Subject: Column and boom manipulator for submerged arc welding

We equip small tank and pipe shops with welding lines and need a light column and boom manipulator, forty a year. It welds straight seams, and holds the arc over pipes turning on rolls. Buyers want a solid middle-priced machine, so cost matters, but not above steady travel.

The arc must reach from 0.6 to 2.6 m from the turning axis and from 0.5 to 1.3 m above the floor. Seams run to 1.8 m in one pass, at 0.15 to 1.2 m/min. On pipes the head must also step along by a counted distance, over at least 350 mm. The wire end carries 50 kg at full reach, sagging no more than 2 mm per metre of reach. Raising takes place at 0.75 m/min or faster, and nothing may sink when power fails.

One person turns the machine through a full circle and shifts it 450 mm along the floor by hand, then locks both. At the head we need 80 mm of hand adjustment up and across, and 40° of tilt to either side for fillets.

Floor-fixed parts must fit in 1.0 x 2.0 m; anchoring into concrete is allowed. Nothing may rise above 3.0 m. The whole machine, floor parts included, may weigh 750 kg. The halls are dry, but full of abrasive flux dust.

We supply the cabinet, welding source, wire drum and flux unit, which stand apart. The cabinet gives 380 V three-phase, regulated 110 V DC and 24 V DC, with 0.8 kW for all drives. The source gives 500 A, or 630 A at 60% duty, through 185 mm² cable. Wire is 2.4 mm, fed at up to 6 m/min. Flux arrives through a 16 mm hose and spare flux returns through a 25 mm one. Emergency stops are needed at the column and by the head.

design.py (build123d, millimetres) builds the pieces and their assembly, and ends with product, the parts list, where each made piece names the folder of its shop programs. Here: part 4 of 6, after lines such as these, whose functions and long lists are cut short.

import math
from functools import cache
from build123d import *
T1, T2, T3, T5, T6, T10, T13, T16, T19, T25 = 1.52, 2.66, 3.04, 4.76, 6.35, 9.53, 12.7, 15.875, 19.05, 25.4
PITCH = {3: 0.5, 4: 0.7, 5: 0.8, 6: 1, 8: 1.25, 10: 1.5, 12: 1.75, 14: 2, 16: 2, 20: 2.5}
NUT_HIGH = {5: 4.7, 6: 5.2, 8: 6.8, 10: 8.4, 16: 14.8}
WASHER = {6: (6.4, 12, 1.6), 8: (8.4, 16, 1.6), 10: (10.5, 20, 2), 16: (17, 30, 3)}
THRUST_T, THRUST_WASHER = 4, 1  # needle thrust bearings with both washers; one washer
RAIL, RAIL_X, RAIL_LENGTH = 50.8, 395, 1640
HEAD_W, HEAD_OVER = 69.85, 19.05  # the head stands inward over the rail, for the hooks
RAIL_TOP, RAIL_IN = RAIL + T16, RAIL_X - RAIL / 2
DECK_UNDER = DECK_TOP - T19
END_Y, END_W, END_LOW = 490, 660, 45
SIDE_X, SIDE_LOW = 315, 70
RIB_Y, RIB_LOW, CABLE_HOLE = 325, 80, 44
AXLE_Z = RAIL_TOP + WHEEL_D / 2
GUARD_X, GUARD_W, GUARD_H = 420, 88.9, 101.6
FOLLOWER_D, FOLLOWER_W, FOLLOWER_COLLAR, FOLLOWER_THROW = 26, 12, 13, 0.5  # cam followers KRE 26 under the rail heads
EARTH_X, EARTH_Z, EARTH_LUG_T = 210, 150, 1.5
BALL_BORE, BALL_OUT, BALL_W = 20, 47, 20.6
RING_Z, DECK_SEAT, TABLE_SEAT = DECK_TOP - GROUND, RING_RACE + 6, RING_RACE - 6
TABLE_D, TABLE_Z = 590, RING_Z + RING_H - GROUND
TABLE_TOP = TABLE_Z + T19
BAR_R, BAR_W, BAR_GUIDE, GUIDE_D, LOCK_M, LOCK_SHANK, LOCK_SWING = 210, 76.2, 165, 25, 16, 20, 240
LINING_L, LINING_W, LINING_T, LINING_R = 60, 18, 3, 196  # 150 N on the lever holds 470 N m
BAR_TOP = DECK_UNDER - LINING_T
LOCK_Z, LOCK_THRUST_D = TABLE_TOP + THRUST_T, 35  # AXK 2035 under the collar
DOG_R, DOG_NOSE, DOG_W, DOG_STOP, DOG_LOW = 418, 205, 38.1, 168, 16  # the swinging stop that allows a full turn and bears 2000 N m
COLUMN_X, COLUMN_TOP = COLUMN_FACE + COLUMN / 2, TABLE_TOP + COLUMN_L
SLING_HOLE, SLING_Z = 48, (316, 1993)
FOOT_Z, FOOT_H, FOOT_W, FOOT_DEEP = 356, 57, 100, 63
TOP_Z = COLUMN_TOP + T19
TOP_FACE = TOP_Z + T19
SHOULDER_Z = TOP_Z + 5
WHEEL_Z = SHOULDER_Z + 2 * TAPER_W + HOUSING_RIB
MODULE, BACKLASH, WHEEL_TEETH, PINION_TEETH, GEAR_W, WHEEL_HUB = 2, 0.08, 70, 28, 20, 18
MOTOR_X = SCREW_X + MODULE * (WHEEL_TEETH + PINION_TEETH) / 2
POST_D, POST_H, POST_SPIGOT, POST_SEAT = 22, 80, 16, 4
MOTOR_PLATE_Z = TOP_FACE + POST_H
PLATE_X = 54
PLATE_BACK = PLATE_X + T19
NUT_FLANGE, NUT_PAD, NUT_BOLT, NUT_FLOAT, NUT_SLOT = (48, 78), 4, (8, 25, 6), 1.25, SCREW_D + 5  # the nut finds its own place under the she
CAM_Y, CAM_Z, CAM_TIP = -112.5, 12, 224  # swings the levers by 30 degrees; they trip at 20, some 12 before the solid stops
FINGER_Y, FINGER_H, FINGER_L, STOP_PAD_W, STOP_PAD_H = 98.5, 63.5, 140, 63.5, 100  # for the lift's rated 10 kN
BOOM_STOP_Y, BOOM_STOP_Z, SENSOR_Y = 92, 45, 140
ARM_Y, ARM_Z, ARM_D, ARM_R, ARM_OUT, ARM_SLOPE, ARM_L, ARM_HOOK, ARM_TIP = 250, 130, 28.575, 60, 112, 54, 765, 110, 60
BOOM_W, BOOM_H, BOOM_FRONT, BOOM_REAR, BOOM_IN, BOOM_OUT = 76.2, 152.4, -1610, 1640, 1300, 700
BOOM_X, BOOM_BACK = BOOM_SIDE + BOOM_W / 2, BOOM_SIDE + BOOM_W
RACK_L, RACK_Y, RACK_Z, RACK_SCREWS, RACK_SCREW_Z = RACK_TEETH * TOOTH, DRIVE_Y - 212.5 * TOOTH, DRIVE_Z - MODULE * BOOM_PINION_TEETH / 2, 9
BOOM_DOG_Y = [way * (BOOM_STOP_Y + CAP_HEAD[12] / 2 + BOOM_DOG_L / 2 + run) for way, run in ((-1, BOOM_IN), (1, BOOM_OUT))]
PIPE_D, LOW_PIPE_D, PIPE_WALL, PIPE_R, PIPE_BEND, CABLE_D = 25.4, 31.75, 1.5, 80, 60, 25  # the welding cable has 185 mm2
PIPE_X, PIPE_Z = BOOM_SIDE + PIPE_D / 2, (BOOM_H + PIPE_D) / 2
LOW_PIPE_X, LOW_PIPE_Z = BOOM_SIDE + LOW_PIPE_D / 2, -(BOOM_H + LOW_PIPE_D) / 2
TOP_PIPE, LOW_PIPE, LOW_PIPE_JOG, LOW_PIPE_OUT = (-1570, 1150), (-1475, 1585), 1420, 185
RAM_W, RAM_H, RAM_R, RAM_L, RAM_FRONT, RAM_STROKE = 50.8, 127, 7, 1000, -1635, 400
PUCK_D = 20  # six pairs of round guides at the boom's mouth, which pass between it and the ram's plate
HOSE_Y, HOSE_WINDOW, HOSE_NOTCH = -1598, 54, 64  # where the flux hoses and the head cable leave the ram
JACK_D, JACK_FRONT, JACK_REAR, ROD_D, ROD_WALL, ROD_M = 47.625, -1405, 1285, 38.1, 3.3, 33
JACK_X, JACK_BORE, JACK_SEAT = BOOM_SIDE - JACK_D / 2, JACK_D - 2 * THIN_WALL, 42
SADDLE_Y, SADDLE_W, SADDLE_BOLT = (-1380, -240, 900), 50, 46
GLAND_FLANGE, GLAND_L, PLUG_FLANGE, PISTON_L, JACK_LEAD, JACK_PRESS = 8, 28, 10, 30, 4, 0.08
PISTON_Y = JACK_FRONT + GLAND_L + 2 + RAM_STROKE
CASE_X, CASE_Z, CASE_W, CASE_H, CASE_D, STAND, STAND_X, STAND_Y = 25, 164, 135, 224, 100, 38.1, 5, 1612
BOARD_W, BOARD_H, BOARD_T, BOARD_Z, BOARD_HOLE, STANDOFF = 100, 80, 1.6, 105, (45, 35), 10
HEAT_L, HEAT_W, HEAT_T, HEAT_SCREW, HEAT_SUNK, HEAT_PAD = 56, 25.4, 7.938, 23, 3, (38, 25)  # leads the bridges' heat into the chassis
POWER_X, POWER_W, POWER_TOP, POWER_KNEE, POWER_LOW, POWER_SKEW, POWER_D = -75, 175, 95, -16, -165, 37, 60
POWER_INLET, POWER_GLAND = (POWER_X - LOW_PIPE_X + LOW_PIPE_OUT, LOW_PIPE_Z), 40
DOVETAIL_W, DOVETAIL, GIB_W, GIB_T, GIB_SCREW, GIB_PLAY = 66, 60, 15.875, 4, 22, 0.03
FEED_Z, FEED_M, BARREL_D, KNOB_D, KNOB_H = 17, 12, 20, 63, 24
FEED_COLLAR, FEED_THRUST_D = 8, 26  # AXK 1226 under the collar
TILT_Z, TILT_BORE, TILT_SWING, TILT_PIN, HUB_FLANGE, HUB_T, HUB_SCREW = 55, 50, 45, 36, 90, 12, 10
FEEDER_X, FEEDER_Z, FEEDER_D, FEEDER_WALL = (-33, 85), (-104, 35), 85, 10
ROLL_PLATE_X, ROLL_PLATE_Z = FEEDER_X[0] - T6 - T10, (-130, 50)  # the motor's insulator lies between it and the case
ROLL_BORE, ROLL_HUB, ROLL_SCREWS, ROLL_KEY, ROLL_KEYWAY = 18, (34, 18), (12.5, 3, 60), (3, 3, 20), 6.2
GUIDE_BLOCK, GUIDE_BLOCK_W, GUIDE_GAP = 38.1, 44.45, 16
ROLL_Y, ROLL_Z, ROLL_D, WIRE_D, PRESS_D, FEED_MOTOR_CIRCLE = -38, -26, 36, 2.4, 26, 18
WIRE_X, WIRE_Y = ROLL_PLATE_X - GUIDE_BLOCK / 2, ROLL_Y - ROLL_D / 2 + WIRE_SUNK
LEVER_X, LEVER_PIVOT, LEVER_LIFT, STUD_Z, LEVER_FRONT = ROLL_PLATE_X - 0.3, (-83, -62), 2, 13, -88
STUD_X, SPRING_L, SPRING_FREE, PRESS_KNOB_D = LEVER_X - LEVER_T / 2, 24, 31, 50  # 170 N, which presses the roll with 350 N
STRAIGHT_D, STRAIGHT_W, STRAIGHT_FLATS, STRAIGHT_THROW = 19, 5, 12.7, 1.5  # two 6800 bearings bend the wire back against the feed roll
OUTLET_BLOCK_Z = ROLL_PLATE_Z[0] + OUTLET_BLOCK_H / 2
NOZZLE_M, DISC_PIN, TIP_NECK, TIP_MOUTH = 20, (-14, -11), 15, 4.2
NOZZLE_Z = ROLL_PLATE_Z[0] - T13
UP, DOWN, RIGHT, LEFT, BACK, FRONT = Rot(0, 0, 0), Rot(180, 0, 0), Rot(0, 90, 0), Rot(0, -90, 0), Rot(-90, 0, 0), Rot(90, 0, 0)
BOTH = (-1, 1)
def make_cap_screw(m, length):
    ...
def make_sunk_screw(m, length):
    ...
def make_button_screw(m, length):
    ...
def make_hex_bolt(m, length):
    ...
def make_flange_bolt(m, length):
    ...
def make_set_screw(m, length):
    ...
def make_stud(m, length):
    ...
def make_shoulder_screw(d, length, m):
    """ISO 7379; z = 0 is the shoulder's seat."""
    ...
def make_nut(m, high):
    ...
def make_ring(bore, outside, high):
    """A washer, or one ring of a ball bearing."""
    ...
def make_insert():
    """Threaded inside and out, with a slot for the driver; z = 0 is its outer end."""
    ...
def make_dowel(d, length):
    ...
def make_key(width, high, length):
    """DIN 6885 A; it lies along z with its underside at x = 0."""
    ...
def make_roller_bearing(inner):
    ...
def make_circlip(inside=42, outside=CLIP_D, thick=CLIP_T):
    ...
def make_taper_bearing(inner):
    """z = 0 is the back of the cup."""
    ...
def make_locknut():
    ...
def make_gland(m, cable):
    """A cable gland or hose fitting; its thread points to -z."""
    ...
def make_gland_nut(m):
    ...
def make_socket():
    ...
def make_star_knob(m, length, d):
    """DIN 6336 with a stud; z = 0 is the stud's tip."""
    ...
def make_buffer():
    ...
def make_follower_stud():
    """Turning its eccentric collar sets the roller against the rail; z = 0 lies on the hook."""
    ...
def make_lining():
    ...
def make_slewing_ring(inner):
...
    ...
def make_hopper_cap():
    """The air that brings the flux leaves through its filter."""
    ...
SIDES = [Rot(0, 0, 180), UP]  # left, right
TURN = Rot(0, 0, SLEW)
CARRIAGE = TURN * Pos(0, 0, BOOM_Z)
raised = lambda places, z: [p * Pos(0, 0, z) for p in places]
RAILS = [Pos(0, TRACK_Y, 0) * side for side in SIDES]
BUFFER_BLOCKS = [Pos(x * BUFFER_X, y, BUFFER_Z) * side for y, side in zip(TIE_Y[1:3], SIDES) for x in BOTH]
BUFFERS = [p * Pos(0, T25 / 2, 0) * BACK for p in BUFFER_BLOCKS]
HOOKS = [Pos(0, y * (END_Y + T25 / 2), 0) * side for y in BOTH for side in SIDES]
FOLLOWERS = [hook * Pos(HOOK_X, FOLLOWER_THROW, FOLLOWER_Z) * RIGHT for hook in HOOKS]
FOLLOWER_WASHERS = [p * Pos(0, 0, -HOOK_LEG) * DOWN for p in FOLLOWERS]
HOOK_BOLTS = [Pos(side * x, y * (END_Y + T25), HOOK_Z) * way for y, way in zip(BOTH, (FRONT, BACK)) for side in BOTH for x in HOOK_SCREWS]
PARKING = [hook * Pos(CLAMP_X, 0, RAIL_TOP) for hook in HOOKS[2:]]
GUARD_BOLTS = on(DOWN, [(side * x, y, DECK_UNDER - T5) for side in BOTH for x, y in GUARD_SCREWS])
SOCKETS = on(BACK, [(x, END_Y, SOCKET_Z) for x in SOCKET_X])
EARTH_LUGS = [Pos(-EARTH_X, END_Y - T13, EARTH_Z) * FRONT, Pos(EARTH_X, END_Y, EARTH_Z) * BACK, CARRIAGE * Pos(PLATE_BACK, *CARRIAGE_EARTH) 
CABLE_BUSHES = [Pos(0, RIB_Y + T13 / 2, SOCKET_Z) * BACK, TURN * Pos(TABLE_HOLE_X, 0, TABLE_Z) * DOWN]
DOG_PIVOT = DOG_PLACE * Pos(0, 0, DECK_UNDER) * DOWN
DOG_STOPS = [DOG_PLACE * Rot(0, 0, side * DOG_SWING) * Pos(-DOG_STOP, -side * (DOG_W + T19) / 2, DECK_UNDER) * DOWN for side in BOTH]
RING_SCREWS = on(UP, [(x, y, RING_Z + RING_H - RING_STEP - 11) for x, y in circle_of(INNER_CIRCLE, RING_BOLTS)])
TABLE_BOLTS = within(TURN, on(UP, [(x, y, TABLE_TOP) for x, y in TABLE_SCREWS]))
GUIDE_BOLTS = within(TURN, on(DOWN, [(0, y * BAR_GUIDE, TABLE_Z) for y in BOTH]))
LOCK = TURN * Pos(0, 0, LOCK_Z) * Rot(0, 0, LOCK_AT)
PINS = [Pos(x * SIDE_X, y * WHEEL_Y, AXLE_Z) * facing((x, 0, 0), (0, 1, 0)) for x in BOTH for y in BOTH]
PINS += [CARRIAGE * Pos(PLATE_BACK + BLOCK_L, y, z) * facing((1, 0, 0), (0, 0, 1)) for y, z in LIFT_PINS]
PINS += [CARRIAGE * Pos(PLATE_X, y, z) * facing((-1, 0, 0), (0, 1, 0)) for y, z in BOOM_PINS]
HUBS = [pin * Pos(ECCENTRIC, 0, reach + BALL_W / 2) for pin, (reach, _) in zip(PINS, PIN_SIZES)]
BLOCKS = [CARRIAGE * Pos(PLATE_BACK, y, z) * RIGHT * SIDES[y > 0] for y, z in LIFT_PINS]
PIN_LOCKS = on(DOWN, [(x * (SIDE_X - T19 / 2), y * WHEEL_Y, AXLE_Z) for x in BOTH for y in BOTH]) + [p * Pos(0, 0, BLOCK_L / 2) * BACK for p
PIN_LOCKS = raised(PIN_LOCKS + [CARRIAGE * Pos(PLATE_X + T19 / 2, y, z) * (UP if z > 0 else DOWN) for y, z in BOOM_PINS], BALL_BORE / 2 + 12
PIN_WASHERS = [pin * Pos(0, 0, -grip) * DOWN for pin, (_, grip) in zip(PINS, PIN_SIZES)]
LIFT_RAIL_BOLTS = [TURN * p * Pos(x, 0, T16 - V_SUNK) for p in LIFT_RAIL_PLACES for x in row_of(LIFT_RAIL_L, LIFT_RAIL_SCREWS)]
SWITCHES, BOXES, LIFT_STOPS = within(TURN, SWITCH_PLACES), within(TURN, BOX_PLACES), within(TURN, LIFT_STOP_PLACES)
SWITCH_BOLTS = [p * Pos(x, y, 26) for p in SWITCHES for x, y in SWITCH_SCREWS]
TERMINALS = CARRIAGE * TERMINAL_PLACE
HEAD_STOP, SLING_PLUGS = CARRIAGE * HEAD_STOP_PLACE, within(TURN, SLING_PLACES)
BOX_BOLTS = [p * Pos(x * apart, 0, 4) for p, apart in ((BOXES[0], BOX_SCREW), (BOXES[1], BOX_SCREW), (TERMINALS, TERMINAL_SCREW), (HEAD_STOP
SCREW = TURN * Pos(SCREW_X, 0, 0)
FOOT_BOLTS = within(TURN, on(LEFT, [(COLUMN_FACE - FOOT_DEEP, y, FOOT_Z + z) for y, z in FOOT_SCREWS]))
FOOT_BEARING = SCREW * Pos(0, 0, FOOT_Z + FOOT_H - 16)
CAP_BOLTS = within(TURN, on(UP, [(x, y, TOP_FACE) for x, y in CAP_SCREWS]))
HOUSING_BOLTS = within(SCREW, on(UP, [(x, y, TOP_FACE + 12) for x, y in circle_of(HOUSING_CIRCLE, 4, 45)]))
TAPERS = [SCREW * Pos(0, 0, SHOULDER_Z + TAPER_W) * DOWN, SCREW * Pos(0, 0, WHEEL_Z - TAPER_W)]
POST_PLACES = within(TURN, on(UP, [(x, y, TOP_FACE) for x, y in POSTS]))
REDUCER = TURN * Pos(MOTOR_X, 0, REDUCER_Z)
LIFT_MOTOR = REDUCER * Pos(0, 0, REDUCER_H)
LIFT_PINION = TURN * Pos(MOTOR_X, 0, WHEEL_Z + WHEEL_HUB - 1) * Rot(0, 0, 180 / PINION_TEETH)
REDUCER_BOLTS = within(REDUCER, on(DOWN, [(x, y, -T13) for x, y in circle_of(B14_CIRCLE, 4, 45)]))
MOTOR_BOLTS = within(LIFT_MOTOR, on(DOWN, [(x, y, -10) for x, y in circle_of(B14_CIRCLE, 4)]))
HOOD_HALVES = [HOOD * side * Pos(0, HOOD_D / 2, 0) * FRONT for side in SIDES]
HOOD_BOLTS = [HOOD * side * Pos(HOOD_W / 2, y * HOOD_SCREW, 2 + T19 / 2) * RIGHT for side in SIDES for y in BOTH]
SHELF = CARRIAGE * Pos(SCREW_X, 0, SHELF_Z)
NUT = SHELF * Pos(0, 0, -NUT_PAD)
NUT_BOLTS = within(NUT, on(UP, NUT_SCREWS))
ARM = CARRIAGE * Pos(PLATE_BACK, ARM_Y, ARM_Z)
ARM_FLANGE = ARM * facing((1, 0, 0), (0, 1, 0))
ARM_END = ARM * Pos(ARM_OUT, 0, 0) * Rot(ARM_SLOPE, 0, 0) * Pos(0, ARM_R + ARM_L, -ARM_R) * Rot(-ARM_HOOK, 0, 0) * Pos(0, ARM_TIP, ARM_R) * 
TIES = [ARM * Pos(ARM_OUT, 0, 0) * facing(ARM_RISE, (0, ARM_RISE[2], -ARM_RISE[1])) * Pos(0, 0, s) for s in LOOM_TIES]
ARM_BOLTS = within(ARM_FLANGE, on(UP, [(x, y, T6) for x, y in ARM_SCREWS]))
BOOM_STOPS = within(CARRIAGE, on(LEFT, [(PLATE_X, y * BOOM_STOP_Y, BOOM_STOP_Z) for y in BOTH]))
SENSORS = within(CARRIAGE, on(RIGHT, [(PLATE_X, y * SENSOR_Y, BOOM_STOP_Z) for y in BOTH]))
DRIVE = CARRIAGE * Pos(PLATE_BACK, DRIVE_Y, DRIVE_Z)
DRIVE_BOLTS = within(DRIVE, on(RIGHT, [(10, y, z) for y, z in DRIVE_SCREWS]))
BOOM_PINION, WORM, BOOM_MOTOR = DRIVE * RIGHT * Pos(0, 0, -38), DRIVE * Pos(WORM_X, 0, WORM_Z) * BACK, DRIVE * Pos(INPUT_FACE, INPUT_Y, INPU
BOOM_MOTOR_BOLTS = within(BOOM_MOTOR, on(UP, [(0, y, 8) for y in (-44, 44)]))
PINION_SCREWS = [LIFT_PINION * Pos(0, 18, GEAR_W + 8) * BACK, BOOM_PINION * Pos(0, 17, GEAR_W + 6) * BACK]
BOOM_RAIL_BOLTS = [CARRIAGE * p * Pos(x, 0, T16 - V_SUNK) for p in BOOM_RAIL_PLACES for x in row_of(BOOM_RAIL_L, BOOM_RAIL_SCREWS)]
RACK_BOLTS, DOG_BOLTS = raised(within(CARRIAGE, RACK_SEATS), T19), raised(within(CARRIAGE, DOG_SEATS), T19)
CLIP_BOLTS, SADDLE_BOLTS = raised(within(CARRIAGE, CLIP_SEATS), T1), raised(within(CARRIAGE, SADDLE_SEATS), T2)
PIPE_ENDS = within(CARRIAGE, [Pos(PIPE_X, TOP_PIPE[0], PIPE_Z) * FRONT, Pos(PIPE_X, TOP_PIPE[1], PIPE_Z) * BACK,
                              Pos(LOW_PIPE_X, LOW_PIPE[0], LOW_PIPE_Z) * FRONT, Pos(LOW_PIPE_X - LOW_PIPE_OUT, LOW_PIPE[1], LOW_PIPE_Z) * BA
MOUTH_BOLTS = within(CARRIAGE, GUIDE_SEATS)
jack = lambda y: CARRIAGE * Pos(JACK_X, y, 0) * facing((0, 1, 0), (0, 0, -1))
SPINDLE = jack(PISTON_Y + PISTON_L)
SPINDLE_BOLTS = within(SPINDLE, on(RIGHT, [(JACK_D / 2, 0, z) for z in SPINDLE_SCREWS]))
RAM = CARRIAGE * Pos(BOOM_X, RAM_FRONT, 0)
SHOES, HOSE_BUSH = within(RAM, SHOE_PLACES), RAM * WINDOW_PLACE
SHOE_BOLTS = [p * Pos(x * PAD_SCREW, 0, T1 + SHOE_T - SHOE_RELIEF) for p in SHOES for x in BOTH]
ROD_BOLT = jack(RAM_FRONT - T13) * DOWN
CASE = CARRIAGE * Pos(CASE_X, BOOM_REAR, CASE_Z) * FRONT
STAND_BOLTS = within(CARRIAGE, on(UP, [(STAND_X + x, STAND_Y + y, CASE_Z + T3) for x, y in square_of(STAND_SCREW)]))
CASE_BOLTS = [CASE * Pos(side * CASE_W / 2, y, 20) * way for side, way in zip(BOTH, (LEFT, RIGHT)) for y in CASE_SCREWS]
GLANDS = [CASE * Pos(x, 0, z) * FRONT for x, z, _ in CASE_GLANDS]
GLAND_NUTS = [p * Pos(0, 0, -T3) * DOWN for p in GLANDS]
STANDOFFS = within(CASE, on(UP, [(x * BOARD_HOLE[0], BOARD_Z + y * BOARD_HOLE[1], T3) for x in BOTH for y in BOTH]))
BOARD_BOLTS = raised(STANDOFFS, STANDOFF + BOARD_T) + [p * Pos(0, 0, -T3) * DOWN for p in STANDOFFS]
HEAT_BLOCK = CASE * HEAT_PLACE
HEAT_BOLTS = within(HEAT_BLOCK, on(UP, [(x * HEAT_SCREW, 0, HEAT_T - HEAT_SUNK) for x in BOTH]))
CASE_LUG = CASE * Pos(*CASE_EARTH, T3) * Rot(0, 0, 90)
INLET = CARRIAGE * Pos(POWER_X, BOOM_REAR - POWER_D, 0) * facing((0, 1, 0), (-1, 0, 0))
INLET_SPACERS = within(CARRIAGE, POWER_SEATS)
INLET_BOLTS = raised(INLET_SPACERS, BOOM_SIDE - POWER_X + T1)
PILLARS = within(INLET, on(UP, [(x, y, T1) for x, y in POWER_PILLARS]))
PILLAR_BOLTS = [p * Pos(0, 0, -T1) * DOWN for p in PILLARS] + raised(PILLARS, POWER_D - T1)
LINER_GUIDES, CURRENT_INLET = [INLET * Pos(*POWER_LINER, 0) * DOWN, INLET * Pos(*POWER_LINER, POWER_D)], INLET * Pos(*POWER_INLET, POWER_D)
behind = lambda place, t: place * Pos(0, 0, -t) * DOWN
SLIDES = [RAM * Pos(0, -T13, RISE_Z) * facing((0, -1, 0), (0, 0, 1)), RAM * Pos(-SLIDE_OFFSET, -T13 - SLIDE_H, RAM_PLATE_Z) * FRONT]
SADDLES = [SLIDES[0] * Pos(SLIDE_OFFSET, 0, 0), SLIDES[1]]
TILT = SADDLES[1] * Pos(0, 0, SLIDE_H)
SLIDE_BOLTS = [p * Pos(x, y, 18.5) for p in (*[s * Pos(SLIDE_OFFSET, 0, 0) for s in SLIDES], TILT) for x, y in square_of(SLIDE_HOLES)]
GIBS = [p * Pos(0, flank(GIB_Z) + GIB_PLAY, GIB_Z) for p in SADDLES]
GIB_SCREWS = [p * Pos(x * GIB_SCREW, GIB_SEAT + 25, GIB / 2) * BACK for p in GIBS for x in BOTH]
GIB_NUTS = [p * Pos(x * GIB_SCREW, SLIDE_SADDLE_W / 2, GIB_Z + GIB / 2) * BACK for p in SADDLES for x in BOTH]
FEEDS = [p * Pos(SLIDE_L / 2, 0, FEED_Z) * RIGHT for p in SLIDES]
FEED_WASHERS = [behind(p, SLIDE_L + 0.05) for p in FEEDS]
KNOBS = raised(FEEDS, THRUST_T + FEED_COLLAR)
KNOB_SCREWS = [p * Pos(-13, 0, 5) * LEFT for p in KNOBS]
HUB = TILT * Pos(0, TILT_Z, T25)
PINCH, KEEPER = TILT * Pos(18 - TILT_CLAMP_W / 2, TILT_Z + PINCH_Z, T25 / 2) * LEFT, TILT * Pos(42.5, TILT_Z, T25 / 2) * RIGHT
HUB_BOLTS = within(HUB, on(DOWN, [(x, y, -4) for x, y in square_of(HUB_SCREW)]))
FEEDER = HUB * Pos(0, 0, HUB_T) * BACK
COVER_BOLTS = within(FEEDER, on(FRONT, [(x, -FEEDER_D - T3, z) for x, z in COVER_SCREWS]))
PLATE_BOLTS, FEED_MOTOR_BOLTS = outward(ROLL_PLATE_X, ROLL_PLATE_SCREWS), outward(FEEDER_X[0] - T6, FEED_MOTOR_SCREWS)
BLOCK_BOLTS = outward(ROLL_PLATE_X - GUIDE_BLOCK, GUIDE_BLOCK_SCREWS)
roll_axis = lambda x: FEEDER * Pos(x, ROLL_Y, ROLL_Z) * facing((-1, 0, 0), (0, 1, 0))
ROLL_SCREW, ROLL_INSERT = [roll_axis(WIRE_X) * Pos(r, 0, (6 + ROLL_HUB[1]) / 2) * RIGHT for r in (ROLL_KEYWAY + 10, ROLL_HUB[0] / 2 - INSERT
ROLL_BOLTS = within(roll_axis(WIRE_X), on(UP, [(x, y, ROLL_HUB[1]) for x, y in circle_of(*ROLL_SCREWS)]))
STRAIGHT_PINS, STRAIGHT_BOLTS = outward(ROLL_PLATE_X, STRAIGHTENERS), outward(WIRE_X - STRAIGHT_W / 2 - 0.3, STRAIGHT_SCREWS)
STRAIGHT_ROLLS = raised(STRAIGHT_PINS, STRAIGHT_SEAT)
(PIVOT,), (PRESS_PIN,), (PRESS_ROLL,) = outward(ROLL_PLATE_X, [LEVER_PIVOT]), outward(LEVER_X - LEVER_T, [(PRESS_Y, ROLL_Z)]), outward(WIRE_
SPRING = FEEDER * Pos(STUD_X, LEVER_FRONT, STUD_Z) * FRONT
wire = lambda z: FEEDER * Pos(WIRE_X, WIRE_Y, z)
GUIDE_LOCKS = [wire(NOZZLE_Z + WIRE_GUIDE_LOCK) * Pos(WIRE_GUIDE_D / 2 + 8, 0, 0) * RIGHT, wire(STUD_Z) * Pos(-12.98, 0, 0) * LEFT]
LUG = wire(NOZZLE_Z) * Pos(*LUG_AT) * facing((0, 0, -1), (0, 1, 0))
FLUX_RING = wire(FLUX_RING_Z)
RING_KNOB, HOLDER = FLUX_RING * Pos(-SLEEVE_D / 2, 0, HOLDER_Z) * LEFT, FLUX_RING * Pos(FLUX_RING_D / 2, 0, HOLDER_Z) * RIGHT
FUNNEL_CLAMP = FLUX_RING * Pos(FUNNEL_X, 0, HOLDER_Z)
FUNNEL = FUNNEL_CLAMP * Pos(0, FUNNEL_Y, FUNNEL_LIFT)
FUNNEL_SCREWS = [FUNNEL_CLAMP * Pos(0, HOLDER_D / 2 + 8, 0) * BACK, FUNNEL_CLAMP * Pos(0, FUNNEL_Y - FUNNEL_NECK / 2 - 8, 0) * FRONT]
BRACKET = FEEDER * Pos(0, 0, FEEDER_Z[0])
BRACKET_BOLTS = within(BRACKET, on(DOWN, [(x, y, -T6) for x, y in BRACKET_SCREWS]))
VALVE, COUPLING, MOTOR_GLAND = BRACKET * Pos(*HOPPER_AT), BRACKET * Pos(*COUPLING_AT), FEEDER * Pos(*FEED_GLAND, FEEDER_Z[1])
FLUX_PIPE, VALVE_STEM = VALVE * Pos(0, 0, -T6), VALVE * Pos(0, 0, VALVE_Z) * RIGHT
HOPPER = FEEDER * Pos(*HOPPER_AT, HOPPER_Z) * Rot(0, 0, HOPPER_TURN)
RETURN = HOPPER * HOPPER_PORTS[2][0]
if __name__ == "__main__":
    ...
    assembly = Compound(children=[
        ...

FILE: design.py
        *[p * Pos(RAIL_IN - HEAD_OVER + HEAD_W / 2, 0, RAIL) * make_rail_head() for p in RAILS],  # Rail head
        *[p * make_buffer_block() for p in BUFFER_BLOCKS],  # Buffer block
        *[p * make_buffer() for p in BUFFERS],  # Buffer

        Pos(0, 0, DECK_UNDER) * make_deck(),  # Deck
        *[p * Pos(SIDE_X, 0, AXLE_Z) * make_side_plate() for p in SIDES],  # Side plate
        SIDES[0] * Pos(0, END_Y, 0) * make_end_plate(),  # Front plate
        Pos(0, END_Y, 0) * make_end_plate(True),  # Rear plate
        *[Pos(0, y * RIB_Y, 0) * make_rib() for y in BOTH],  # Rib
        *[p * Pos(GUARD_X, 0, DECK_UNDER) * Rot(0, 180, 0) * make_guard() for p in SIDES],  # Wheel guard
        *[p * make_cap_screw(6, 16) for p in GUARD_BOLTS],  # Guard screw
        *[p * make_hook() for p in HOOKS],  # Rail hook
        *[p * make_hex_bolt(12, 40) for p in HOOK_BOLTS],  # Hook bolt
        *[p * make_follower_stud() for p in FOLLOWERS],  # Hook roller stud
        *[p * make_ring(14.1, FOLLOWER_D, FOLLOWER_W) for p in raised(FOLLOWERS, 0.6)],  # Hook roller
        *[p * make_ring(*WASHER[10]) for p in FOLLOWER_WASHERS],  # Hook roller washer
        *[p * make_nut(10, 5) for p in raised(FOLLOWER_WASHERS, WASHER[10][2])],  # Hook roller nut
        *[p * make_star_knob(10, 50, 40) for p in PARKING],  # Parking screw
        SOCKETS[0] * make_socket(),  # Lift socket
        SOCKETS[1] * make_socket(),  # Boom socket
        SOCKETS[2] * make_socket(),  # Control socket
        *[p * make_socket() for p in SOCKETS[3:]],  # Current socket
        *[p * make_cable_lug(6, EARTH_LUG_T, 7) for p in (*EARTH_LUGS, CASE_LUG)],  # Earth lug
        *[p * make_hex_bolt(6, 12) for p in (*raised(EARTH_LUGS, EARTH_LUG_T), behind(CASE_LUG, T3))],  # Earth screw
        CASE_LUG * Pos(0, 0, EARTH_LUG_T) * make_nut(6, NUT_HIGH[6]),  # Earth nut
        *[p * make_tube_bush(CABLE_HOLE + 6, 3, CABLE_HOLE - 5) for p in CABLE_BUSHES],  # Cable bush
        *[p * make_wheel() for p in HUBS[:4]],  # Wheel
        *[p * make_roller() for p in HUBS[4:]],  # V-roller
        *[p * make_roller_bearing(True) for p in HUBS],  # Roller bearing inner
        *[p * make_roller_bearing(False) for p in HUBS],  # Roller bearing outer
        *[p * make_circlip() for p in raised(HUBS, BALL_W / 2)],  # Circlip
        *[p * make_nut(16, 8) for p in raised(HUBS, BALL_W / 2)],  # Bearing nut
        *[p * make_pin() for p in PINS[:4] + PINS[8:]],  # Eccentric pin
        *[p * make_long_pin() for p in PINS[4:8]],  # Long eccentric pin
        *[p * make_ring(*WASHER[16]) for p in PIN_WASHERS],  # Pin washer
        *[p * make_nut(16, NUT_HIGH[16]) for p in raised(PIN_WASHERS, WASHER[16][2])],  # Pin nut
        *[p * make_set_screw(6, 12) for p in PIN_LOCKS],  # Pin lock screw

        Pos(0, 0, RING_Z) * make_slewing_ring(True),  # Slewing ring inner
        TURN * Pos(0, 0, RING_Z) * make_slewing_ring(False),  # Slewing ring outer
        *[p * make_cap_screw(10, 35) for p in RING_SCREWS],  # Ring screw
        DOG_PLACE * Pos(0, 0, DECK_UNDER - DOG_LOW) * make_slew_dog(),  # Slew dog
        DOG_PIVOT * make_ring(*WASHER[10]),  # Dog washer
        DOG_PIVOT * make_shoulder_screw(10, DOG_LOW, 8),  # Dog pivot
        *[p * make_dog_stop() for p in DOG_STOPS],  # Dog stop
        TURN * Pos(0, 0, TABLE_Z) * make_turntable(),  # Turntable
        *[p * make_sunk_screw(10, 40) for p in TABLE_BOLTS],  # Turntable screw
        TURN * Pos(0, 0, BAR_TOP) * make_clamp_bar(),  # Clamp bar
        *[TURN * Pos(0, y * LINING_R, BAR_TOP) * make_lining() for y in BOTH],  # Brake lining
        *[p * make_guide_bolt() for p in GUIDE_BOLTS],  # Guide bolt
        LOCK * make_lock_bolt(),  # Lock bolt
        LOCK * Pos(0, 0, -THRUST_T) * make_ring(LOCK_SHANK + 0.1, LOCK_THRUST_D, THRUST_WASHER),  # Lock bearing washer
        LOCK * Pos(0, 0, THRUST_WASHER - THRUST_T) * make_ring(LOCK_SHANK + 0.1, LOCK_THRUST_D, THRUST_T - THRUST_WASHER),  # Lock bearing
        LOCK * Pos(0, 0, TABLE_Z - LOCK_Z - 1.5) * make_circlip(LOCK_SHANK - 1, 24, 1.2),  # Lock circlip
        LOCK * LEVER_SEAT * make_lock_lever(),  # Lock lever

        TURN * Pos(COLUMN_X, 0, TABLE_TOP) * make_column(),  # Column

        TURN * Pos(COLUMN_X, 0, COLUMN_TOP) * make_column_cap(),  # Column cap
        *[p * make_tube_bush(SLING_HOLE + 4, 2, 0) for p in SLING_PLUGS],  # Sling hole plug
        *[TURN * p * make_lift_rail() for p in LIFT_RAIL_PLACES],  # Lift rail
        *[p * make_sunk_screw(5, 25) for p in LIFT_RAIL_BOLTS],  # Lift rail screw
        *[p * make_stop_pad() for p in LIFT_STOPS],  # Lift stop
        *[p * make_cap_screw(16, 16) for p in raised(LIFT_STOPS, T19)],  # Lift stop screw
        *[p * make_limit_switch() for p in SWITCHES],  # Limit switch
        *[p * make_switch_lever() for p in SWITCHES],  # Switch lever
        *[p * make_cap_screw(5, 35) for p in SWITCH_BOLTS],  # Switch screw
        BOXES[0] * make_junction_box(70),  # Column junction box
        BOXES[1] * make_stop_station(),  # Emergency stop station
        TERMINALS * make_terminal_box(),  # Carriage junction box
        HEAD_STOP * make_stop_station(gland=True),  # Head stop station
        *[p * make_cap_screw(5, 10) for p in BOX_BOLTS],  # Box screw
        SCREW * Pos(0, 0, FOOT_Z) * make_foot_bracket(),  # Foot bracket
        *[p * make_cap_screw(6, 70) for p in FOOT_BOLTS],  # Foot screw
        FOOT_BEARING * make_ring(20, 28.6, 14),  # Foot bearing inner
        FOOT_BEARING * make_ring(29.2, 47, 14),  # Foot bearing outer

        SCREW * Pos(0, 0, SHOULDER_Z) * make_lift_screw(),  # Lift screw
        NUT * make_lift_nut(),  # Lift nut
        NUT * make_safety_nut(),  # Safety nut
        NUT * make_nut_pad(),  # Nut pad
        *[p * make_ring(*WASHER[8]) for p in raised(NUT_BOLTS, NUT_PAD + T19)],  # Nut washer
        *[p * make_shoulder_screw(*NUT_BOLT) for p in NUT_BOLTS],  # Nut screw
        SCREW * Pos(0, 0, TOP_Z) * make_top_plate(),  # Top plate
        *[p * make_cap_screw(12, 35) for p in CAP_BOLTS],  # Top plate screw
        SCREW * Pos(0, 0, TOP_FACE) * make_bearing_housing(),  # Bearing housing
        *[p * make_cap_screw(8, 25) for p in HOUSING_BOLTS],  # Housing screw
        *[p * make_taper_bearing(True) for p in TAPERS],  # Taper bearing cone
        *[p * make_taper_bearing(False) for p in TAPERS],  # Taper bearing cup
        SCREW * Pos(0, 0, WHEEL_Z) * make_lift_wheel(),  # Lift gear
        SCREW * Pos(8.5, 0, WHEEL_Z + WHEEL_HUB + GEAR_W - 20) * make_key(8, 7, 28),  # Gear key
        SCREW * Pos(0, 0, WHEEL_Z + WHEEL_HUB + GEAR_W) * make_locknut(),  # Locknut
        *[p * make_post() for p in POST_PLACES],  # Motor post
        TURN * Pos(MOTOR_X, 0, MOTOR_PLATE_Z) * make_motor_plate(),  # Motor plate
        *[p * make_cap_screw(10, 110) for p in raised(POST_PLACES, POST_H + T13)],  # Post screw
        REDUCER * make_lift_reducer(),  # Lift reducer
        REDUCER * Rot(0, 0, 180 / PINION_TEETH) * make_lift_reducer_output(),  # Lift reducer output
        REDUCER * make_lift_reducer_input(),  # Lift reducer input
        *[p * make_cap_screw(6, 25) for p in REDUCER_BOLTS],  # Reducer screw
        LIFT_MOTOR * make_lift_motor(),  # Lift motor
        LIFT_MOTOR * make_lift_rotor(),  # Lift rotor
        *[p * make_cap_screw(6, 20) for p in MOTOR_BOLTS],  # Motor screw
        LIFT_PINION * make_lift_pinion(),  # Lift pinion
        LIFT_PINION * Pos(6.5, 0, GEAR_W / 2 + 7) * make_key(6, 6, 28),  # Lift pinion key
        *[p * make_set_screw(5, 8) for p in PINION_SCREWS],  # Pinion set screw
        *[p * make_hood_half() for p in HOOD_HALVES],  # Hood half
        *[p * make_button_screw(5, 10) for p in HOOD_BOLTS],  # Hood screw

        CARRIAGE * Pos(PLATE_X, 0, 0) * make_carriage_plate(),  # Carriage plate
        *[p * make_roller_block() for p in BLOCKS],  # Roller block
        SHELF * make_nut_shelf(),  # Nut shelf
        CARRIAGE * Pos(PLATE_BACK, CAM_Y, CAM_Z) * make_switch_cam(),  # Switch cam
        CARRIAGE * Pos(PLATE_BACK, FINGER_Y, 0) * make_stop_finger(),  # Stop finger
        DRIVE * Pos(-T19, 0, 0) * make_pinion_guard(),  # Pinion guard
        ARM * make_cable_arm(),  # Cable arm
        *[p * make_cable_tie() for p in TIES],  # Cable tie
        ARM_END * make_tube_bush(ARM_D, 2, 0),  # Arm plug
        ARM_FLANGE * make_arm_foot(),  # Arm foot
        *[p * make_cap_screw(6, 20) for p in ARM_BOLTS],  # Arm screw
        *[p * make_cap_screw(12, 16) for p in BOOM_STOPS],  # Boom stop screw
        *[p * make_sensor() for p in SENSORS],  # Boom limit sensor
        DRIVE * make_boom_reducer(),  # Boom reducer
        DRIVE * RIGHT * make_boom_reducer_output(),  # Boom reducer output
        WORM * make_boom_reducer_worm(),  # Boom reducer worm
        BOOM_MOTOR * make_boom_reducer_input(),  # Boom reducer input
        *[p * make_cap_screw(8, 25) for p in DRIVE_BOLTS],  # Drive screw
        BOOM_MOTOR * make_boom_motor(),  # Boom motor
        BOOM_MOTOR * make_boom_rotor(),  # Boom rotor
        *[p * make_cap_screw(5, 16) for p in BOOM_MOTOR_BOLTS],  # Boom motor screw
        BOOM_PINION * make_boom_pinion(),  # Boom pinion
        BOOM_PINION * Pos(5.5, 0, 16) * make_key(6, 6, 25),  # Boom pinion key

        CARRIAGE * Pos(BOOM_X, 0, 0) * make_boom(),  # Boom
        CARRIAGE * Pos(BOOM_X, BOOM_REAR, 0) * BACK * make_boom_plug(),  # Boom plug
        *[CARRIAGE * p * make_boom_rail() for p in BOOM_RAIL_PLACES],  # Boom rail
        *[p * make_sunk_screw(5, 20) for p in BOOM_RAIL_BOLTS],  # Boom rail screw
        CARRIAGE * Pos(BOOM_BACK, RACK_Y, RACK_Z) * make_rack(),  # Rack
        *[p * make_sunk_screw(5, 25) for p in RACK_BOLTS],  # Rack screw
        *[CARRIAGE * Pos(BOOM_BACK, y, BOOM_STOP_Z) * make_boom_dog() for y in BOOM_DOG_Y],  # Boom dog
        *[p * make_sunk_screw(5, 25) for p in DOG_BOLTS],  # Dog screw
        CARRIAGE * Pos(PIPE_X, TOP_PIPE[0], PIPE_Z) * BACK * make_top_pipe(),  # Top pipe
        CARRIAGE * Pos(LOW_PIPE_X, LOW_PIPE[0], LOW_PIPE_Z) * make_low_pipe(),  # Low pipe
        *[p * make_tube_bush(PIPE_D, PIPE_WALL, 20) for p in PIPE_ENDS[:2]],  # Pipe bush
        *[p * make_tube_bush(LOW_PIPE_D, PIPE_WALL, CABLE_D + 1) for p in PIPE_ENDS[2:]],  # Low pipe bush
        *[CARRIAGE * p * make_pipe_clip() for p in CLIP_PLACES],  # Pipe clip
        *[CARRIAGE * p * make_low_pipe_clip() for p in LOW_CLIP_PLACES],  # Low pipe clip
        CARRIAGE * TAIL_CLIP_PLACE * make_cable_clip(),  # Cable clip
        *[p * make_button_screw(5, 6) for p in CLIP_BOLTS],  # Clip screw
        jack(JACK_FRONT) * make_jack_tube(),  # Jack tube
        *[CARRIAGE * Pos(JACK_X, y, 0) * make_jack_saddle() for y in SADDLE_Y],  # Jack saddle
        *[p * make_flange_bolt(5, 8) for p in SADDLE_BOLTS],  # Saddle bolt
        jack(JACK_FRONT) * make_jack_gland(),  # Jack bush
        jack(JACK_REAR) * DOWN * make_jack_cap(),  # Jack cap
        SPINDLE * make_spindle_drive(),  # Spindle drive
        SPINDLE * make_spindle(),  # Spindle
        jack(PISTON_Y) * make_spindle_nut(),  # Spindle nut
        *[p * make_button_screw(5, 10) for p in SPINDLE_BOLTS],  # Spindle drive screw
        jack(RAM_FRONT + PLUG_FLANGE) * make_jack_rod(),  # Jack rod
        jack(RAM_FRONT) * make_rod_plug(),  # Rod plug
        ROD_BOLT * make_cap_screw(12, 35),  # Rod screw
        RAM * make_ram(),  # Ram
        RAM * make_ram_plate(),  # Ram plate
        HOSE_BUSH * make_tube_bush(HOSE_WINDOW + 6, 3, HOSE_WINDOW - 4, 5),  # Hose bush
        CARRIAGE * Pos(BOOM_X, BOOM_FRONT, 0) * BACK * make_ram_wiper(),  # Ram wiper
        *[CARRIAGE * p * make_ram_guide() for p in GUIDE_PLACES],  # Ram guide
        *[p * make_set_screw(6, 10) for p in MOUTH_BOLTS],  # Ram guide screw
        *[p * make_shoe_shim() for p in SHOES],  # Shoe shim
        *[p * make_ram_shoe() for p in raised(SHOES, T1)],  # Ram shoe
        *[p * make_sunk_screw(3, 10) for p in SHOE_BOLTS],  # Shoe screw

        CARRIAGE * Pos(STAND_X, STAND_Y, BOOM_H / 2) * make_stand(),  # Case stand
        CASE * make_case_chassis(),  # Case chassis
        *[p * make_cap_screw(6, 16) for p in STAND_BOLTS],  # Stand screw
        CASE * Pos(0, 0, CASE_D) * Rot(0, 180, 0) * make_case_cover(),  # Case cover
        *[p * make_button_screw(3, 6) for p in CASE_BOLTS],  # Case screw
        GLANDS[0] * make_gland(24, 20),  # Jack hose gland
        GLANDS[1] * make_gland(32, 24),  # Loom gland
        *[p * make_gland(16, 9) for p in (GLANDS[2], MOTOR_GLAND)],  # Small gland
        GLANDS[3] * make_gland(12, 6),  # Stop lead gland
        *[p * make_gland(16, 10) for p in LINER_GUIDES],  # Hose guide
        GLAND_NUTS[0] * make_gland_nut(24),  # Gland nut M24
        GLAND_NUTS[1] * make_gland_nut(32),  # Gland nut M32
        *[p * make_gland_nut(16) for p in (GLAND_NUTS[2], *[behind(p, T1) for p in LINER_GUIDES])],  # Gland nut M16
        GLAND_NUTS[3] * make_gland_nut(12),  # Gland nut M12
        *[p * make_pillar(3, 5.5, STANDOFF) for p in STANDOFFS],  # Board pillar
        HEAT_BLOCK * make_heat_block(),  # Heat block
        *[p * make_cap_screw(3, 8) for p in HEAT_BOLTS],  # Heat block screw
        HEAT_BLOCK * Pos(0, 0, HEAT_T) * make_thermal_pad(),  # Thermal pad
        CASE * Pos(0, BOARD_Z, T3 + STANDOFF) * make_board(),  # Driver board
        *[p * make_cap_screw(3, 6) for p in BOARD_BOLTS],  # Board screw
        *[p * make_inlet_spacer() for p in INLET_SPACERS],  # Inlet spacer
        INLET * make_inlet_box(),  # Inlet box
        *[p * make_cap_screw(8, 16) for p in INLET_BOLTS],  # Inlet screw
        *[p * make_pillar(5, 8, POWER_D - 2 * T1) for p in PILLARS],  # Lid pillar
        INLET * Pos(0, 0, POWER_D) * Rot(0, 180, 0) * make_inlet_lid(),  # Inlet lid
        *[p * make_button_screw(5, 10) for p in PILLAR_BOLTS],  # Lid screw
        CURRENT_INLET * make_gland(POWER_GLAND, CABLE_D),  # Welding cable gland
        behind(CURRENT_INLET, T1) * make_gland_nut(POWER_GLAND),  # Gland nut M40

        *[p * make_slide_base() for p in SLIDES],  # Slide base
        *[p * make_slide_saddle() for p in SADDLES],  # Slide saddle
        *[p * Rot(DOVETAIL, 0, 0) * make_gib() for p in GIBS],  # Gib
        *[p * make_set_screw(5, 25) for p in GIB_SCREWS],  # Gib screw
        *[p * make_nut(5, NUT_HIGH[5]) for p in GIB_NUTS],  # Gib locknut
        *[p * make_barrel_nut() for p in SADDLES],  # Barrel nut
        *[p * make_ring(FEED_M + 0.1, FEED_THRUST_D, THRUST_WASHER) for p in FEEDS],  # Slide bearing washer
        *[p * make_ring(FEED_M + 0.1, FEED_THRUST_D, THRUST_T - THRUST_WASHER) for p in raised(FEEDS, THRUST_WASHER)],  # Slide bearing
        *[p * make_feed_screw() for p in FEEDS],  # Slide screw
        *[p * make_ring(*WASHER[8]) for p in FEED_WASHERS],  # Slide washer
        *[p * make_nut(8, 9.2) for p in raised(FEED_WASHERS, WASHER[8][2])],  # Slide locknut
        *[p * Rot(0, 0, 180) * make_knob() for p in KNOBS],  # Slide knob
        *[p * make_set_screw(5, 8) for p in KNOB_SCREWS],  # Knob set screw
        *[p * make_cap_screw(6, 30) for p in SLIDE_BOLTS],  # Slide bolt
        TILT * make_tilt_clamp(),  # Tilt clamp
        HUB * Pos(0, -TILT_PIN, -22) * make_dowel(8, 30),  # Tilt pin
        PINCH * make_cap_screw(8, 50),  # Pinch screw
        KEEPER * make_set_screw(6, 20),  # Hub keeper
        HUB * make_tilt_hub(),  # Tilt hub
        *[p * make_ring(*WASHER[6]) for p in raised(HUB_BOLTS, -WASHER[6][2])],  # Hub washer
        *[p * make_cap_screw(6, 25) for p in HUB_BOLTS],  # Hub screw

        FEEDER * make_feeder_case(),  # Feeder case
        FEEDER * Pos(0, -FEEDER_D, 0) * make_feeder_cover(),  # Feeder cover
        *[p * make_button_screw(4, 10) for p in COVER_BOLTS],  # Cover screw
        FEEDER * Pos(FEEDER_X[0] - T6, 0, 0) * LEFT * make_motor_insulator(),  # Motor insulator
        FEEDER * Pos(ROLL_PLATE_X, 0, 0) * make_roll_plate(),  # Roll plate
        *[p * make_sunk_screw(5, 25) for p in PLATE_BOLTS],  # Roll plate screw
        roll_axis(FEEDER_X[0]) * make_feed_motor(),  # Feed motor
        roll_axis(FEEDER_X[0]) * make_feed_shaft(),  # Feed motor shaft
        *[p * make_sunk_screw(4, 12) for p in FEED_MOTOR_BOLTS],  # Feed motor screw
        roll_axis(WIRE_X) * Pos(3.2, 0, 4) * make_key(*ROLL_KEY),  # Roll key
        roll_axis(WIRE_X) * make_roll_hub(),  # Roll hub
        roll_axis(WIRE_X) * make_feed_roll(),  # Feed roll
        *[p * make_cap_screw(3, 20) for p in ROLL_BOLTS],  # Roll screw
        ROLL_INSERT * make_insert(),  # Roll insert
        ROLL_SCREW * make_set_screw(4, 10),  # Roll set screw
        *[p * make_straightener_pin() for p in STRAIGHT_PINS],  # Straightener pin
        *[p * make_ring(10, 13.1, STRAIGHT_W) for p in STRAIGHT_ROLLS],  # Straightener bearing inner
        *[p * make_ring(13.2, STRAIGHT_D, STRAIGHT_W) for p in STRAIGHT_ROLLS],  # Straightener bearing outer
        *[p * make_cap_screw(4, 30) for p in STRAIGHT_BOLTS],  # Straightener screw
        wire(OUTLET_BLOCK_Z) * make_outlet_block(),  # Outlet block
        wire(ROLL_PLATE_Z[0] - 4) * Pos(*DISC_PIN) * make_dowel(4, 12),  # Disc pin
        wire(STUD_Z) * make_inlet_block(),  # Inlet block
        *[p * make_cap_screw(6, 45) for p in BLOCK_BOLTS],  # Block screw
        FLUX_RING * Pos(0, 0, TIP_NECK) * make_wire_guide(),  # Wire guide
        *[p * make_set_screw(5, 8) for p in GUIDE_LOCKS],  # Guide set screw
        wire(ROLL_Z + GUIDE_GAP) * make_liner_fitting(),  # Liner fitting
        FEEDER * Pos(LEVER_X, 0, 0) * make_press_lever(),  # Pressure lever
        PIVOT * make_shoulder_screw(8, 13.1, 6),  # Lever pivot
        PRESS_PIN * make_press_pin(),  # Pressure pin
        PRESS_ROLL * make_ring(10, 15.1, 8),  # Pressure bearing inner
        PRESS_ROLL * make_ring(15.7, PRESS_D, 8),  # Pressure bearing outer
        PRESS_ROLL * Pos(0, 0, 8) * make_circlip(9.6, 13.2, 1),  # Pressure circlip
        SPRING * Pos(0, 0, 35) * make_stud(6, 70),  # Pressure stud
        SPRING * make_press_spring(),  # Pressure spring
        SPRING * Pos(0, 0, SPRING_L) * make_press_knob(),  # Pressure knob
        wire(0) * make_wire(),  # Welding wire
        wire(NOZZLE_Z) * make_current_disc(),  # Current disc
        LUG * make_cable_lug(10, 5, CABLE_D),  # Cable lug
        LUG * Pos(0, 0, 5) * make_ring(10.5, 21, 1),  # Lug washer
        LUG * Pos(0, 0, 6) * make_hex_bolt(10, 16),  # Lug bolt
        wire(NOZZLE_Z) * make_contact_tube(),  # Contact tube
        FLUX_RING * make_contact_tip(),  # Contact tip
        FLUX_RING * make_nozzle_sleeve(),  # Nozzle sleeve
        FLUX_RING * make_flux_ring(),  # Flux ring
        FLUX_RING * INLET_PLACE * make_flux_inlet(),  # Flux inlet
        RING_KNOB * make_star_knob(6, 16, 25),  # Ring knob
        HOLDER * make_holder_rod(),  # Holder rod
        FUNNEL_CLAMP * make_funnel_clamp(),  # Funnel clamp
        FUNNEL * make_funnel(),  # Suction funnel
        *[p * make_set_screw(5, 8) for p in FUNNEL_SCREWS],  # Funnel set screw
        BRACKET * make_hopper_bracket(),  # Hopper bracket
        *[p * make_cap_screw(6, 16) for p in BRACKET_BOLTS],  # Bracket screw

        FLUX_PIPE * make_flux_pipe(),  # Flux pipe
        VALVE * make_flux_valve(),  # Flux valve
        VALVE_STEM * make_valve_handle(),  # Valve handle
        COUPLING * make_hose_coupling(),  # Hose coupling
        HOPPER * make_hopper(),  # Hopper
        HOPPER * HOPPER_PORTS[1][0] * make_hopper_cap(),  # Hopper cap
        HOPPER * HOPPER_PORTS[1][0] * Pos(0, 0, 3) * make_filter(),  # Vent filter
        RETURN * make_gland(24, 16),  # Return fitting
    ])

    # Words for the product's lists
    spot = lambda frame, *p: [round(v, 3) for v in (frame * Pos(*p or (0, 0, 0))).position]
    way = lambda frame, *d: [round(v, 6) for v in (frame * Pos(*d or (0, 0, 1))).position - frame.position]
    many = lambda name, last, first=1: [f"{name}-{k}" for k in range(first, last + 1)]
    one = lambda *names: [f"{name}-1" for name in names]
    nth = lambda k, *names: [f"{name}-{k}" for name in names]
    joined = lambda how, first, *others: [[first, other, how] for other in others]
    thread = lambda male, d, pitch, z0, z1, place=UP: {"male": male, "d": d, "pitch": pitch, "from": spot(place, 0, 0, z0), "to": spot(place, 0, 0, z1)}
    tapped_at = lambda places, m, depth: [thread(False, m, PITCH[m], 0, -depth, p) for p in places]
    made = lambda material, finish, *names: {n: {"folder": n.lower().replace(" ", "_").replace("-", "_"), "material": material, "finish": finish} for n in names}
    standard = lambda size, *names: {n: {"bought": size} for n in names}
    unit = lambda size, finish, material, grams, threads={}: {n: {"bought": size, "finish": finish, "material": material, "grams": g, **({"threads": threads[n]} if n in threads else {})} for n, g in grams.items()}
    screwed = lambda size, finish, material, name, grams, *threads: unit(size, finish, material, {name: grams}, {name: list(threads)})
    put = lambda copies, frame, travel, *d: {"put": [copies] if isinstance(copies, str) else copies, "from": way(frame, *d), "travel": travel}
    first = lambda *copies: {"put": list(copies)}
    hinge = lambda name, carrier, place, **more: {"name": name, "type": "hinge", "on": carrier, "moves": name, "at": spot(place), "axis": way(place), **more}
    slide = lambda name, carrier, body, place, axis, low, high, **more: {"name": name, "type": "slide", "on": carrier, "moves": body, "at": spot(place), "axis": way(place, *axis), "range": [low, high], **more}
    via = lambda body, frame, *points: [[body, spot(frame, *p[:3]), way(frame, *Vector(p[3:]).normalized())] for p in points]

    def fit(name, places, travel, start=1):
        """Each copy comes in along its own axis; those that come the same way go in one step."""
        steps = {}
        for k, place in enumerate(places, start):
            steps.setdefault(tuple(round(v, 3) + 0 for v in way(place)), put([], place, travel))["put"].append(f"{name}-{k}")
        return list(steps.values())

    def group(name, frame, travel, direction, *steps):
        return [{"group": name, "steps": list(steps)}, put(f"@{name}", frame, travel, *direction)]

    SOCKET_NAMES = ("Lift socket", "Boom socket", "Control socket", "Current socket")
    BASE_SOCKETS = [*one(*SOCKET_NAMES), "Current socket-2"]
    ROLLERS = many("Wheel", 4) + many("V-roller", 8)
    PIN_NAMES = many("Eccentric pin", 4) + many("Long eccentric pin", 4) + many("Eccentric pin", 8, 5)
    ROLLER_BODIES = [f"{kind} {k}" for kind in ("wheel", "lift roller", "boom roller") for k in (1, 2, 3, 4)]
    ROLLER_TRACKS = [f"{rail}-{k}" for rail, ks in (("Rail head", (1, 1, 2, 2)), ("Lift rail", (1, 1, 2, 2)), ("Boom rail", (1, 2, 1, 2))) for k in ks]
    pin_set = lambda ks: [c for k in ks for c in (PIN_NAMES[k - 1], *nth(k, "Roller bearing inner", "Bearing nut", "Pin washer", "Pin nut", "Pin lock screw"))]

    def roller_steps(ks):
        steps = []
        for k in ks:
            hub = HUBS[k - 1]
            steps += group(ROLLER_BODIES[k - 1], hub, 110, (0, 0, 1), first(ROLLERS[k - 1]), put(nth(k, "Roller bearing inner", "Roller bearing outer"), hub, 40), put(f"Circlip-{k}", hub, 15),
                           put(PIN_NAMES[k - 1], hub, 50, 0, 0, -1), put(f"Bearing nut-{k}", hub, 20))
            steps += [put(f"{name}-{k}", hub, 30, 0, 0, -1) for name in ("Pin washer", "Pin nut")] + [put(f"Pin lock screw-{k}", PIN_LOCKS[k - 1], 50)]
        return steps

    def hook_steps(k, way_in, travel):
        follower = FOLLOWERS[k - 1]
        return group(f"hook {k}", way_in, travel, (0, 0, 1), first(f"Rail hook-{k}"), put(nth(k, "Hook roller stud", "Hook roller"), follower, 45),
                     *[put(f"Hook roller {name}-{k}", follower, 20, 0, 0, -1) for name in ("washer", "nut")], *[put(f"Parking screw-{k - 2}", UP, 60)] * (k > 2))

    def guide_steps(k):
        """The guide is dropped on the ram behind its plate, slid into the boom's mouth and caught by its screw."""
        guide = CARRIAGE * GUIDE_PLACES[k - 1]
        deep = GUIDE_PLACES[k - 1].position.Y - BOOM_FRONT + PUCK_D / 2 + 1
        return [{"put": [f"Ram guide-{k}"], "path": [[deep * v for v in way(guide, -1, 0, 0)], [30 * v for v in way(guide)]]}, put(f"Ram guide screw-{k}", guide, 20)]

    def slide_steps(k):
        base, feed = SLIDES[k - 1], FEEDS[k - 1]
        return [put(f"Slide base-{k}", base, 40), *fit("Slide bolt", SLIDE_BOLTS[4 * k - 4:4 * k], 45, 4 * k - 3),
                *group(f"saddle {k}", base, 150, (1, 0, 0), first(f"Slide saddle-{k}"), put(f"Gib-{k}", base, 80, 1, 0, 0), *fit("Gib screw", GIB_SCREWS[2 * k - 2:2 * k], 30, 2 * k - 1),
                       *fit("Gib locknut", GIB_NUTS[2 * k - 2:2 * k], 15, 2 * k - 1)),
                put(f"Barrel nut-{k}", base, 45), put(nth(k, "Slide bearing washer", "Slide bearing"), feed, 20), put(f"Slide screw-{k}", feed, 200), put(f"Slide washer-{k}", feed, 25, 0, 0, -1), put(f"Slide locknut-{k}", feed, 25, 0, 0, -1),
                put(f"Slide knob-{k}", feed, 30), *fit("Knob set screw", KNOB_SCREWS[k - 1:k], 20, k)]

    STEEL, C45, ALU, BRASS, SHEET = "mild steel S235", "steel C45", "aluminium 6061-T6", "brass C360", "steel DC01"
    CREAM, BLACK, RED, DARK = "#efe6cc paint", "#17151a paint", "#d0351c paint", "blackened steel"
    pieces = {
        **made(STEEL, BLACK, "Bed", "Tie", "Rail", "Rail head", "Buffer block", "Dog stop", "Holder rod", "Deck", "Side plate", "Front plate", "Rear plate", "Rib", "Rail hook", "Jack tube", "Jack saddle"),
        **made(STEEL, CREAM, "Wheel guard", "Turntable", "Column", "Column cap", "Foot bracket", "Top plate", "Motor plate", "Cable arm", "Arm foot", "Boom", "Top pipe", "Low pipe", "Case stand", "Inlet spacer", "Lift stop"),
        **made(STEEL, "#5a3a30 paint", "Carriage plate", "Roller block", "Nut shelf", "Switch cam", "Stop finger", "Pinion guard"),
        **made(SHEET, CREAM, "Hood half", "Pipe clip", "Low pipe clip", "Case chassis", "Case cover", "Inlet box", "Inlet lid"),
        **made(STEEL, DARK, "Clamp bar", "Slew dog", "Boom dog", "Jack rod", "Ram", "Ram plate", "Tilt clamp", "Pressure lever"),
        **made(SHEET, DARK, "Shoe shim"),
        **made("free-cutting steel 11SMnPb30", DARK, "Motor post", "Lock lever", "Rod plug", "Jack cap", "Slide knob", "Pressure pin", "Straightener pin", "Slide screw"),
        **made(C45, DARK, "Wheel", "Lock bolt", "Bearing housing", "Slide saddle"),
        **made(C45, "steel", "Lift rail", "Boom rail", "Rack", "Gib", "Feed roll"),
        **made("alloy steel 42CrMo4", DARK, "Eccentric pin", "Long eccentric pin", "Guide bolt", "Lift gear", "Lift pinion", "Boom pinion"),  # from pre-hardened bar
        **made("case-hardening steel 16MnCr5", DARK, "V-roller"),
        **made("cast iron", DARK, "Slide base"),
        **made("phosphor bronze", "bronze", "Jack bush", "Barrel nut", "Ram guide"),
        **made(BRASS, "brass", "Wire guide", "Current disc", "Contact tube", "Flux ring", "Flux inlet", "Flux pipe", "Hopper cap"),
        **made("copper", "copper", "Contact tip"),
        **made(ALU, RED, "Feeder case", "Feeder cover", "Roll plate", "Outlet block", "Inlet block"),
        **made(ALU, BLACK, "Pressure knob", "Funnel clamp", "Suction funnel"),
        **made(ALU, "aluminium", "Heat block"),
        **made(STEEL, "zinc steel", "Hopper bracket"),
        **made("aluminium A356", "#f7f1e0 paint", "Hopper"),
        **made("acetal (POM)", "dark grey plastic", "Ram shoe"), **made("PTFE", "white plastic", "Nut pad"), **made("felt", "#4a4430 felt", "Ram wiper"),
        **made("phenolic laminate", "#3a2418 plastic", "Tilt hub", "Roll hub"), **made("phenolic laminate", "#9a4420 plastic", "Motor insulator", "Nozzle sleeve"),
        **made("spring steel", "steel", "Pressure spring"),
        **made("FR4", "green", "Driver board"),
        **standard("ISO4762 M3x6", "Board screw"), **standard("ISO4762 M3x8", "Heat block screw"), **standard("ISO4762 M3x20", "Roll screw"), **standard("ISO4762 M4x30", "Straightener screw"),
        **standard("ISO4762 M5x10", "Box screw"), **standard("ISO4762 M5x16", "Boom motor screw"), **standard("ISO4762 M5x35", "Switch screw"),
        **standard("ISO4762 M6x16", "Guard screw", "Bracket screw", "Stand screw"), **standard("ISO4762 M6x20", "Motor screw", "Arm screw"), **standard("ISO4762 M6x25", "Reducer screw", "Hub screw"),
        **standard("ISO4762 M6x30", "Slide bolt"), **standard("ISO4762 M6x45", "Block screw"), **standard("ISO4762 M6x70", "Foot screw"),
        **standard("ISO4762 M8x25", "Housing screw", "Drive screw"), **standard("ISO4762 M8x16", "Inlet screw"), **standard("ISO4762 M8x50", "Pinch screw"),
        **standard("ISO4762 M10x35", "Ring screw"), **standard("ISO4762 M16x16", "Lift stop screw"), **standard("ISO4762 M10x110", "Post screw"),
        **standard("ISO4762 M12x16", "Boom stop screw"), **standard("ISO4762 M12x35", "Top plate screw", "Rod screw"),
        **standard("ISO10642 M4x12", "Feed motor screw"), **standard("ISO10642 M3x10", "Shoe screw"), **standard("ISO10642 M5x20", "Boom rail screw"),
        **standard("ISO10642 M5x25", "Lift rail screw", "Rack screw", "Dog screw", "Roll plate screw"), **standard("ISO10642 M10x40", "Turntable screw"),
        **standard("ISO7380 M3x6", "Case screw"), **standard("ISO7380 M4x10", "Cover screw"), **standard("ISO7380 M5x6", "Clip screw"),
        **standard("ISO7380 M5x10", "Hood screw", "Spindle drive screw", "Lid screw"),
        **standard("ISO4017 M6x12", "Earth screw"), **standard("ISO4032 M6", "Earth nut"), **standard("ISO4017 M10x16", "Lug bolt"), **standard("ISO4017 M12x40", "Hook bolt"),
        **standard("ISO4026 M5x8", "Pinion set screw", "Knob set screw", "Guide set screw", "Funnel set screw"), **standard("ISO4026 M5x25", "Gib screw"), **standard("ISO4032 M5", "Gib locknut"),
        **standard("ISO4026 M4x10", "Roll set screw"), **standard("ISO4026 M6x12", "Pin lock screw"), **standard("ISO4026 M6x20", "Hub keeper"),
        **standard("ISO4035 M10x1", "Hook roller nut"), **standard("ISO4035 M16x1.5", "Bearing nut"), **standard("ISO4032 M16x1.5", "Pin nut"), **standard("ISO7040 M8", "Slide locknut"),
        **standard("ISO7089 M16", "Pin washer"), **standard("ISO7089 M10", "Dog washer", "Hook roller washer"), **standard("ISO7089 M8", "Slide washer", "Nut washer"), **standard("ISO7089 M6", "Hub washer"), **standard("ROD M6x70", "Pressure stud"),
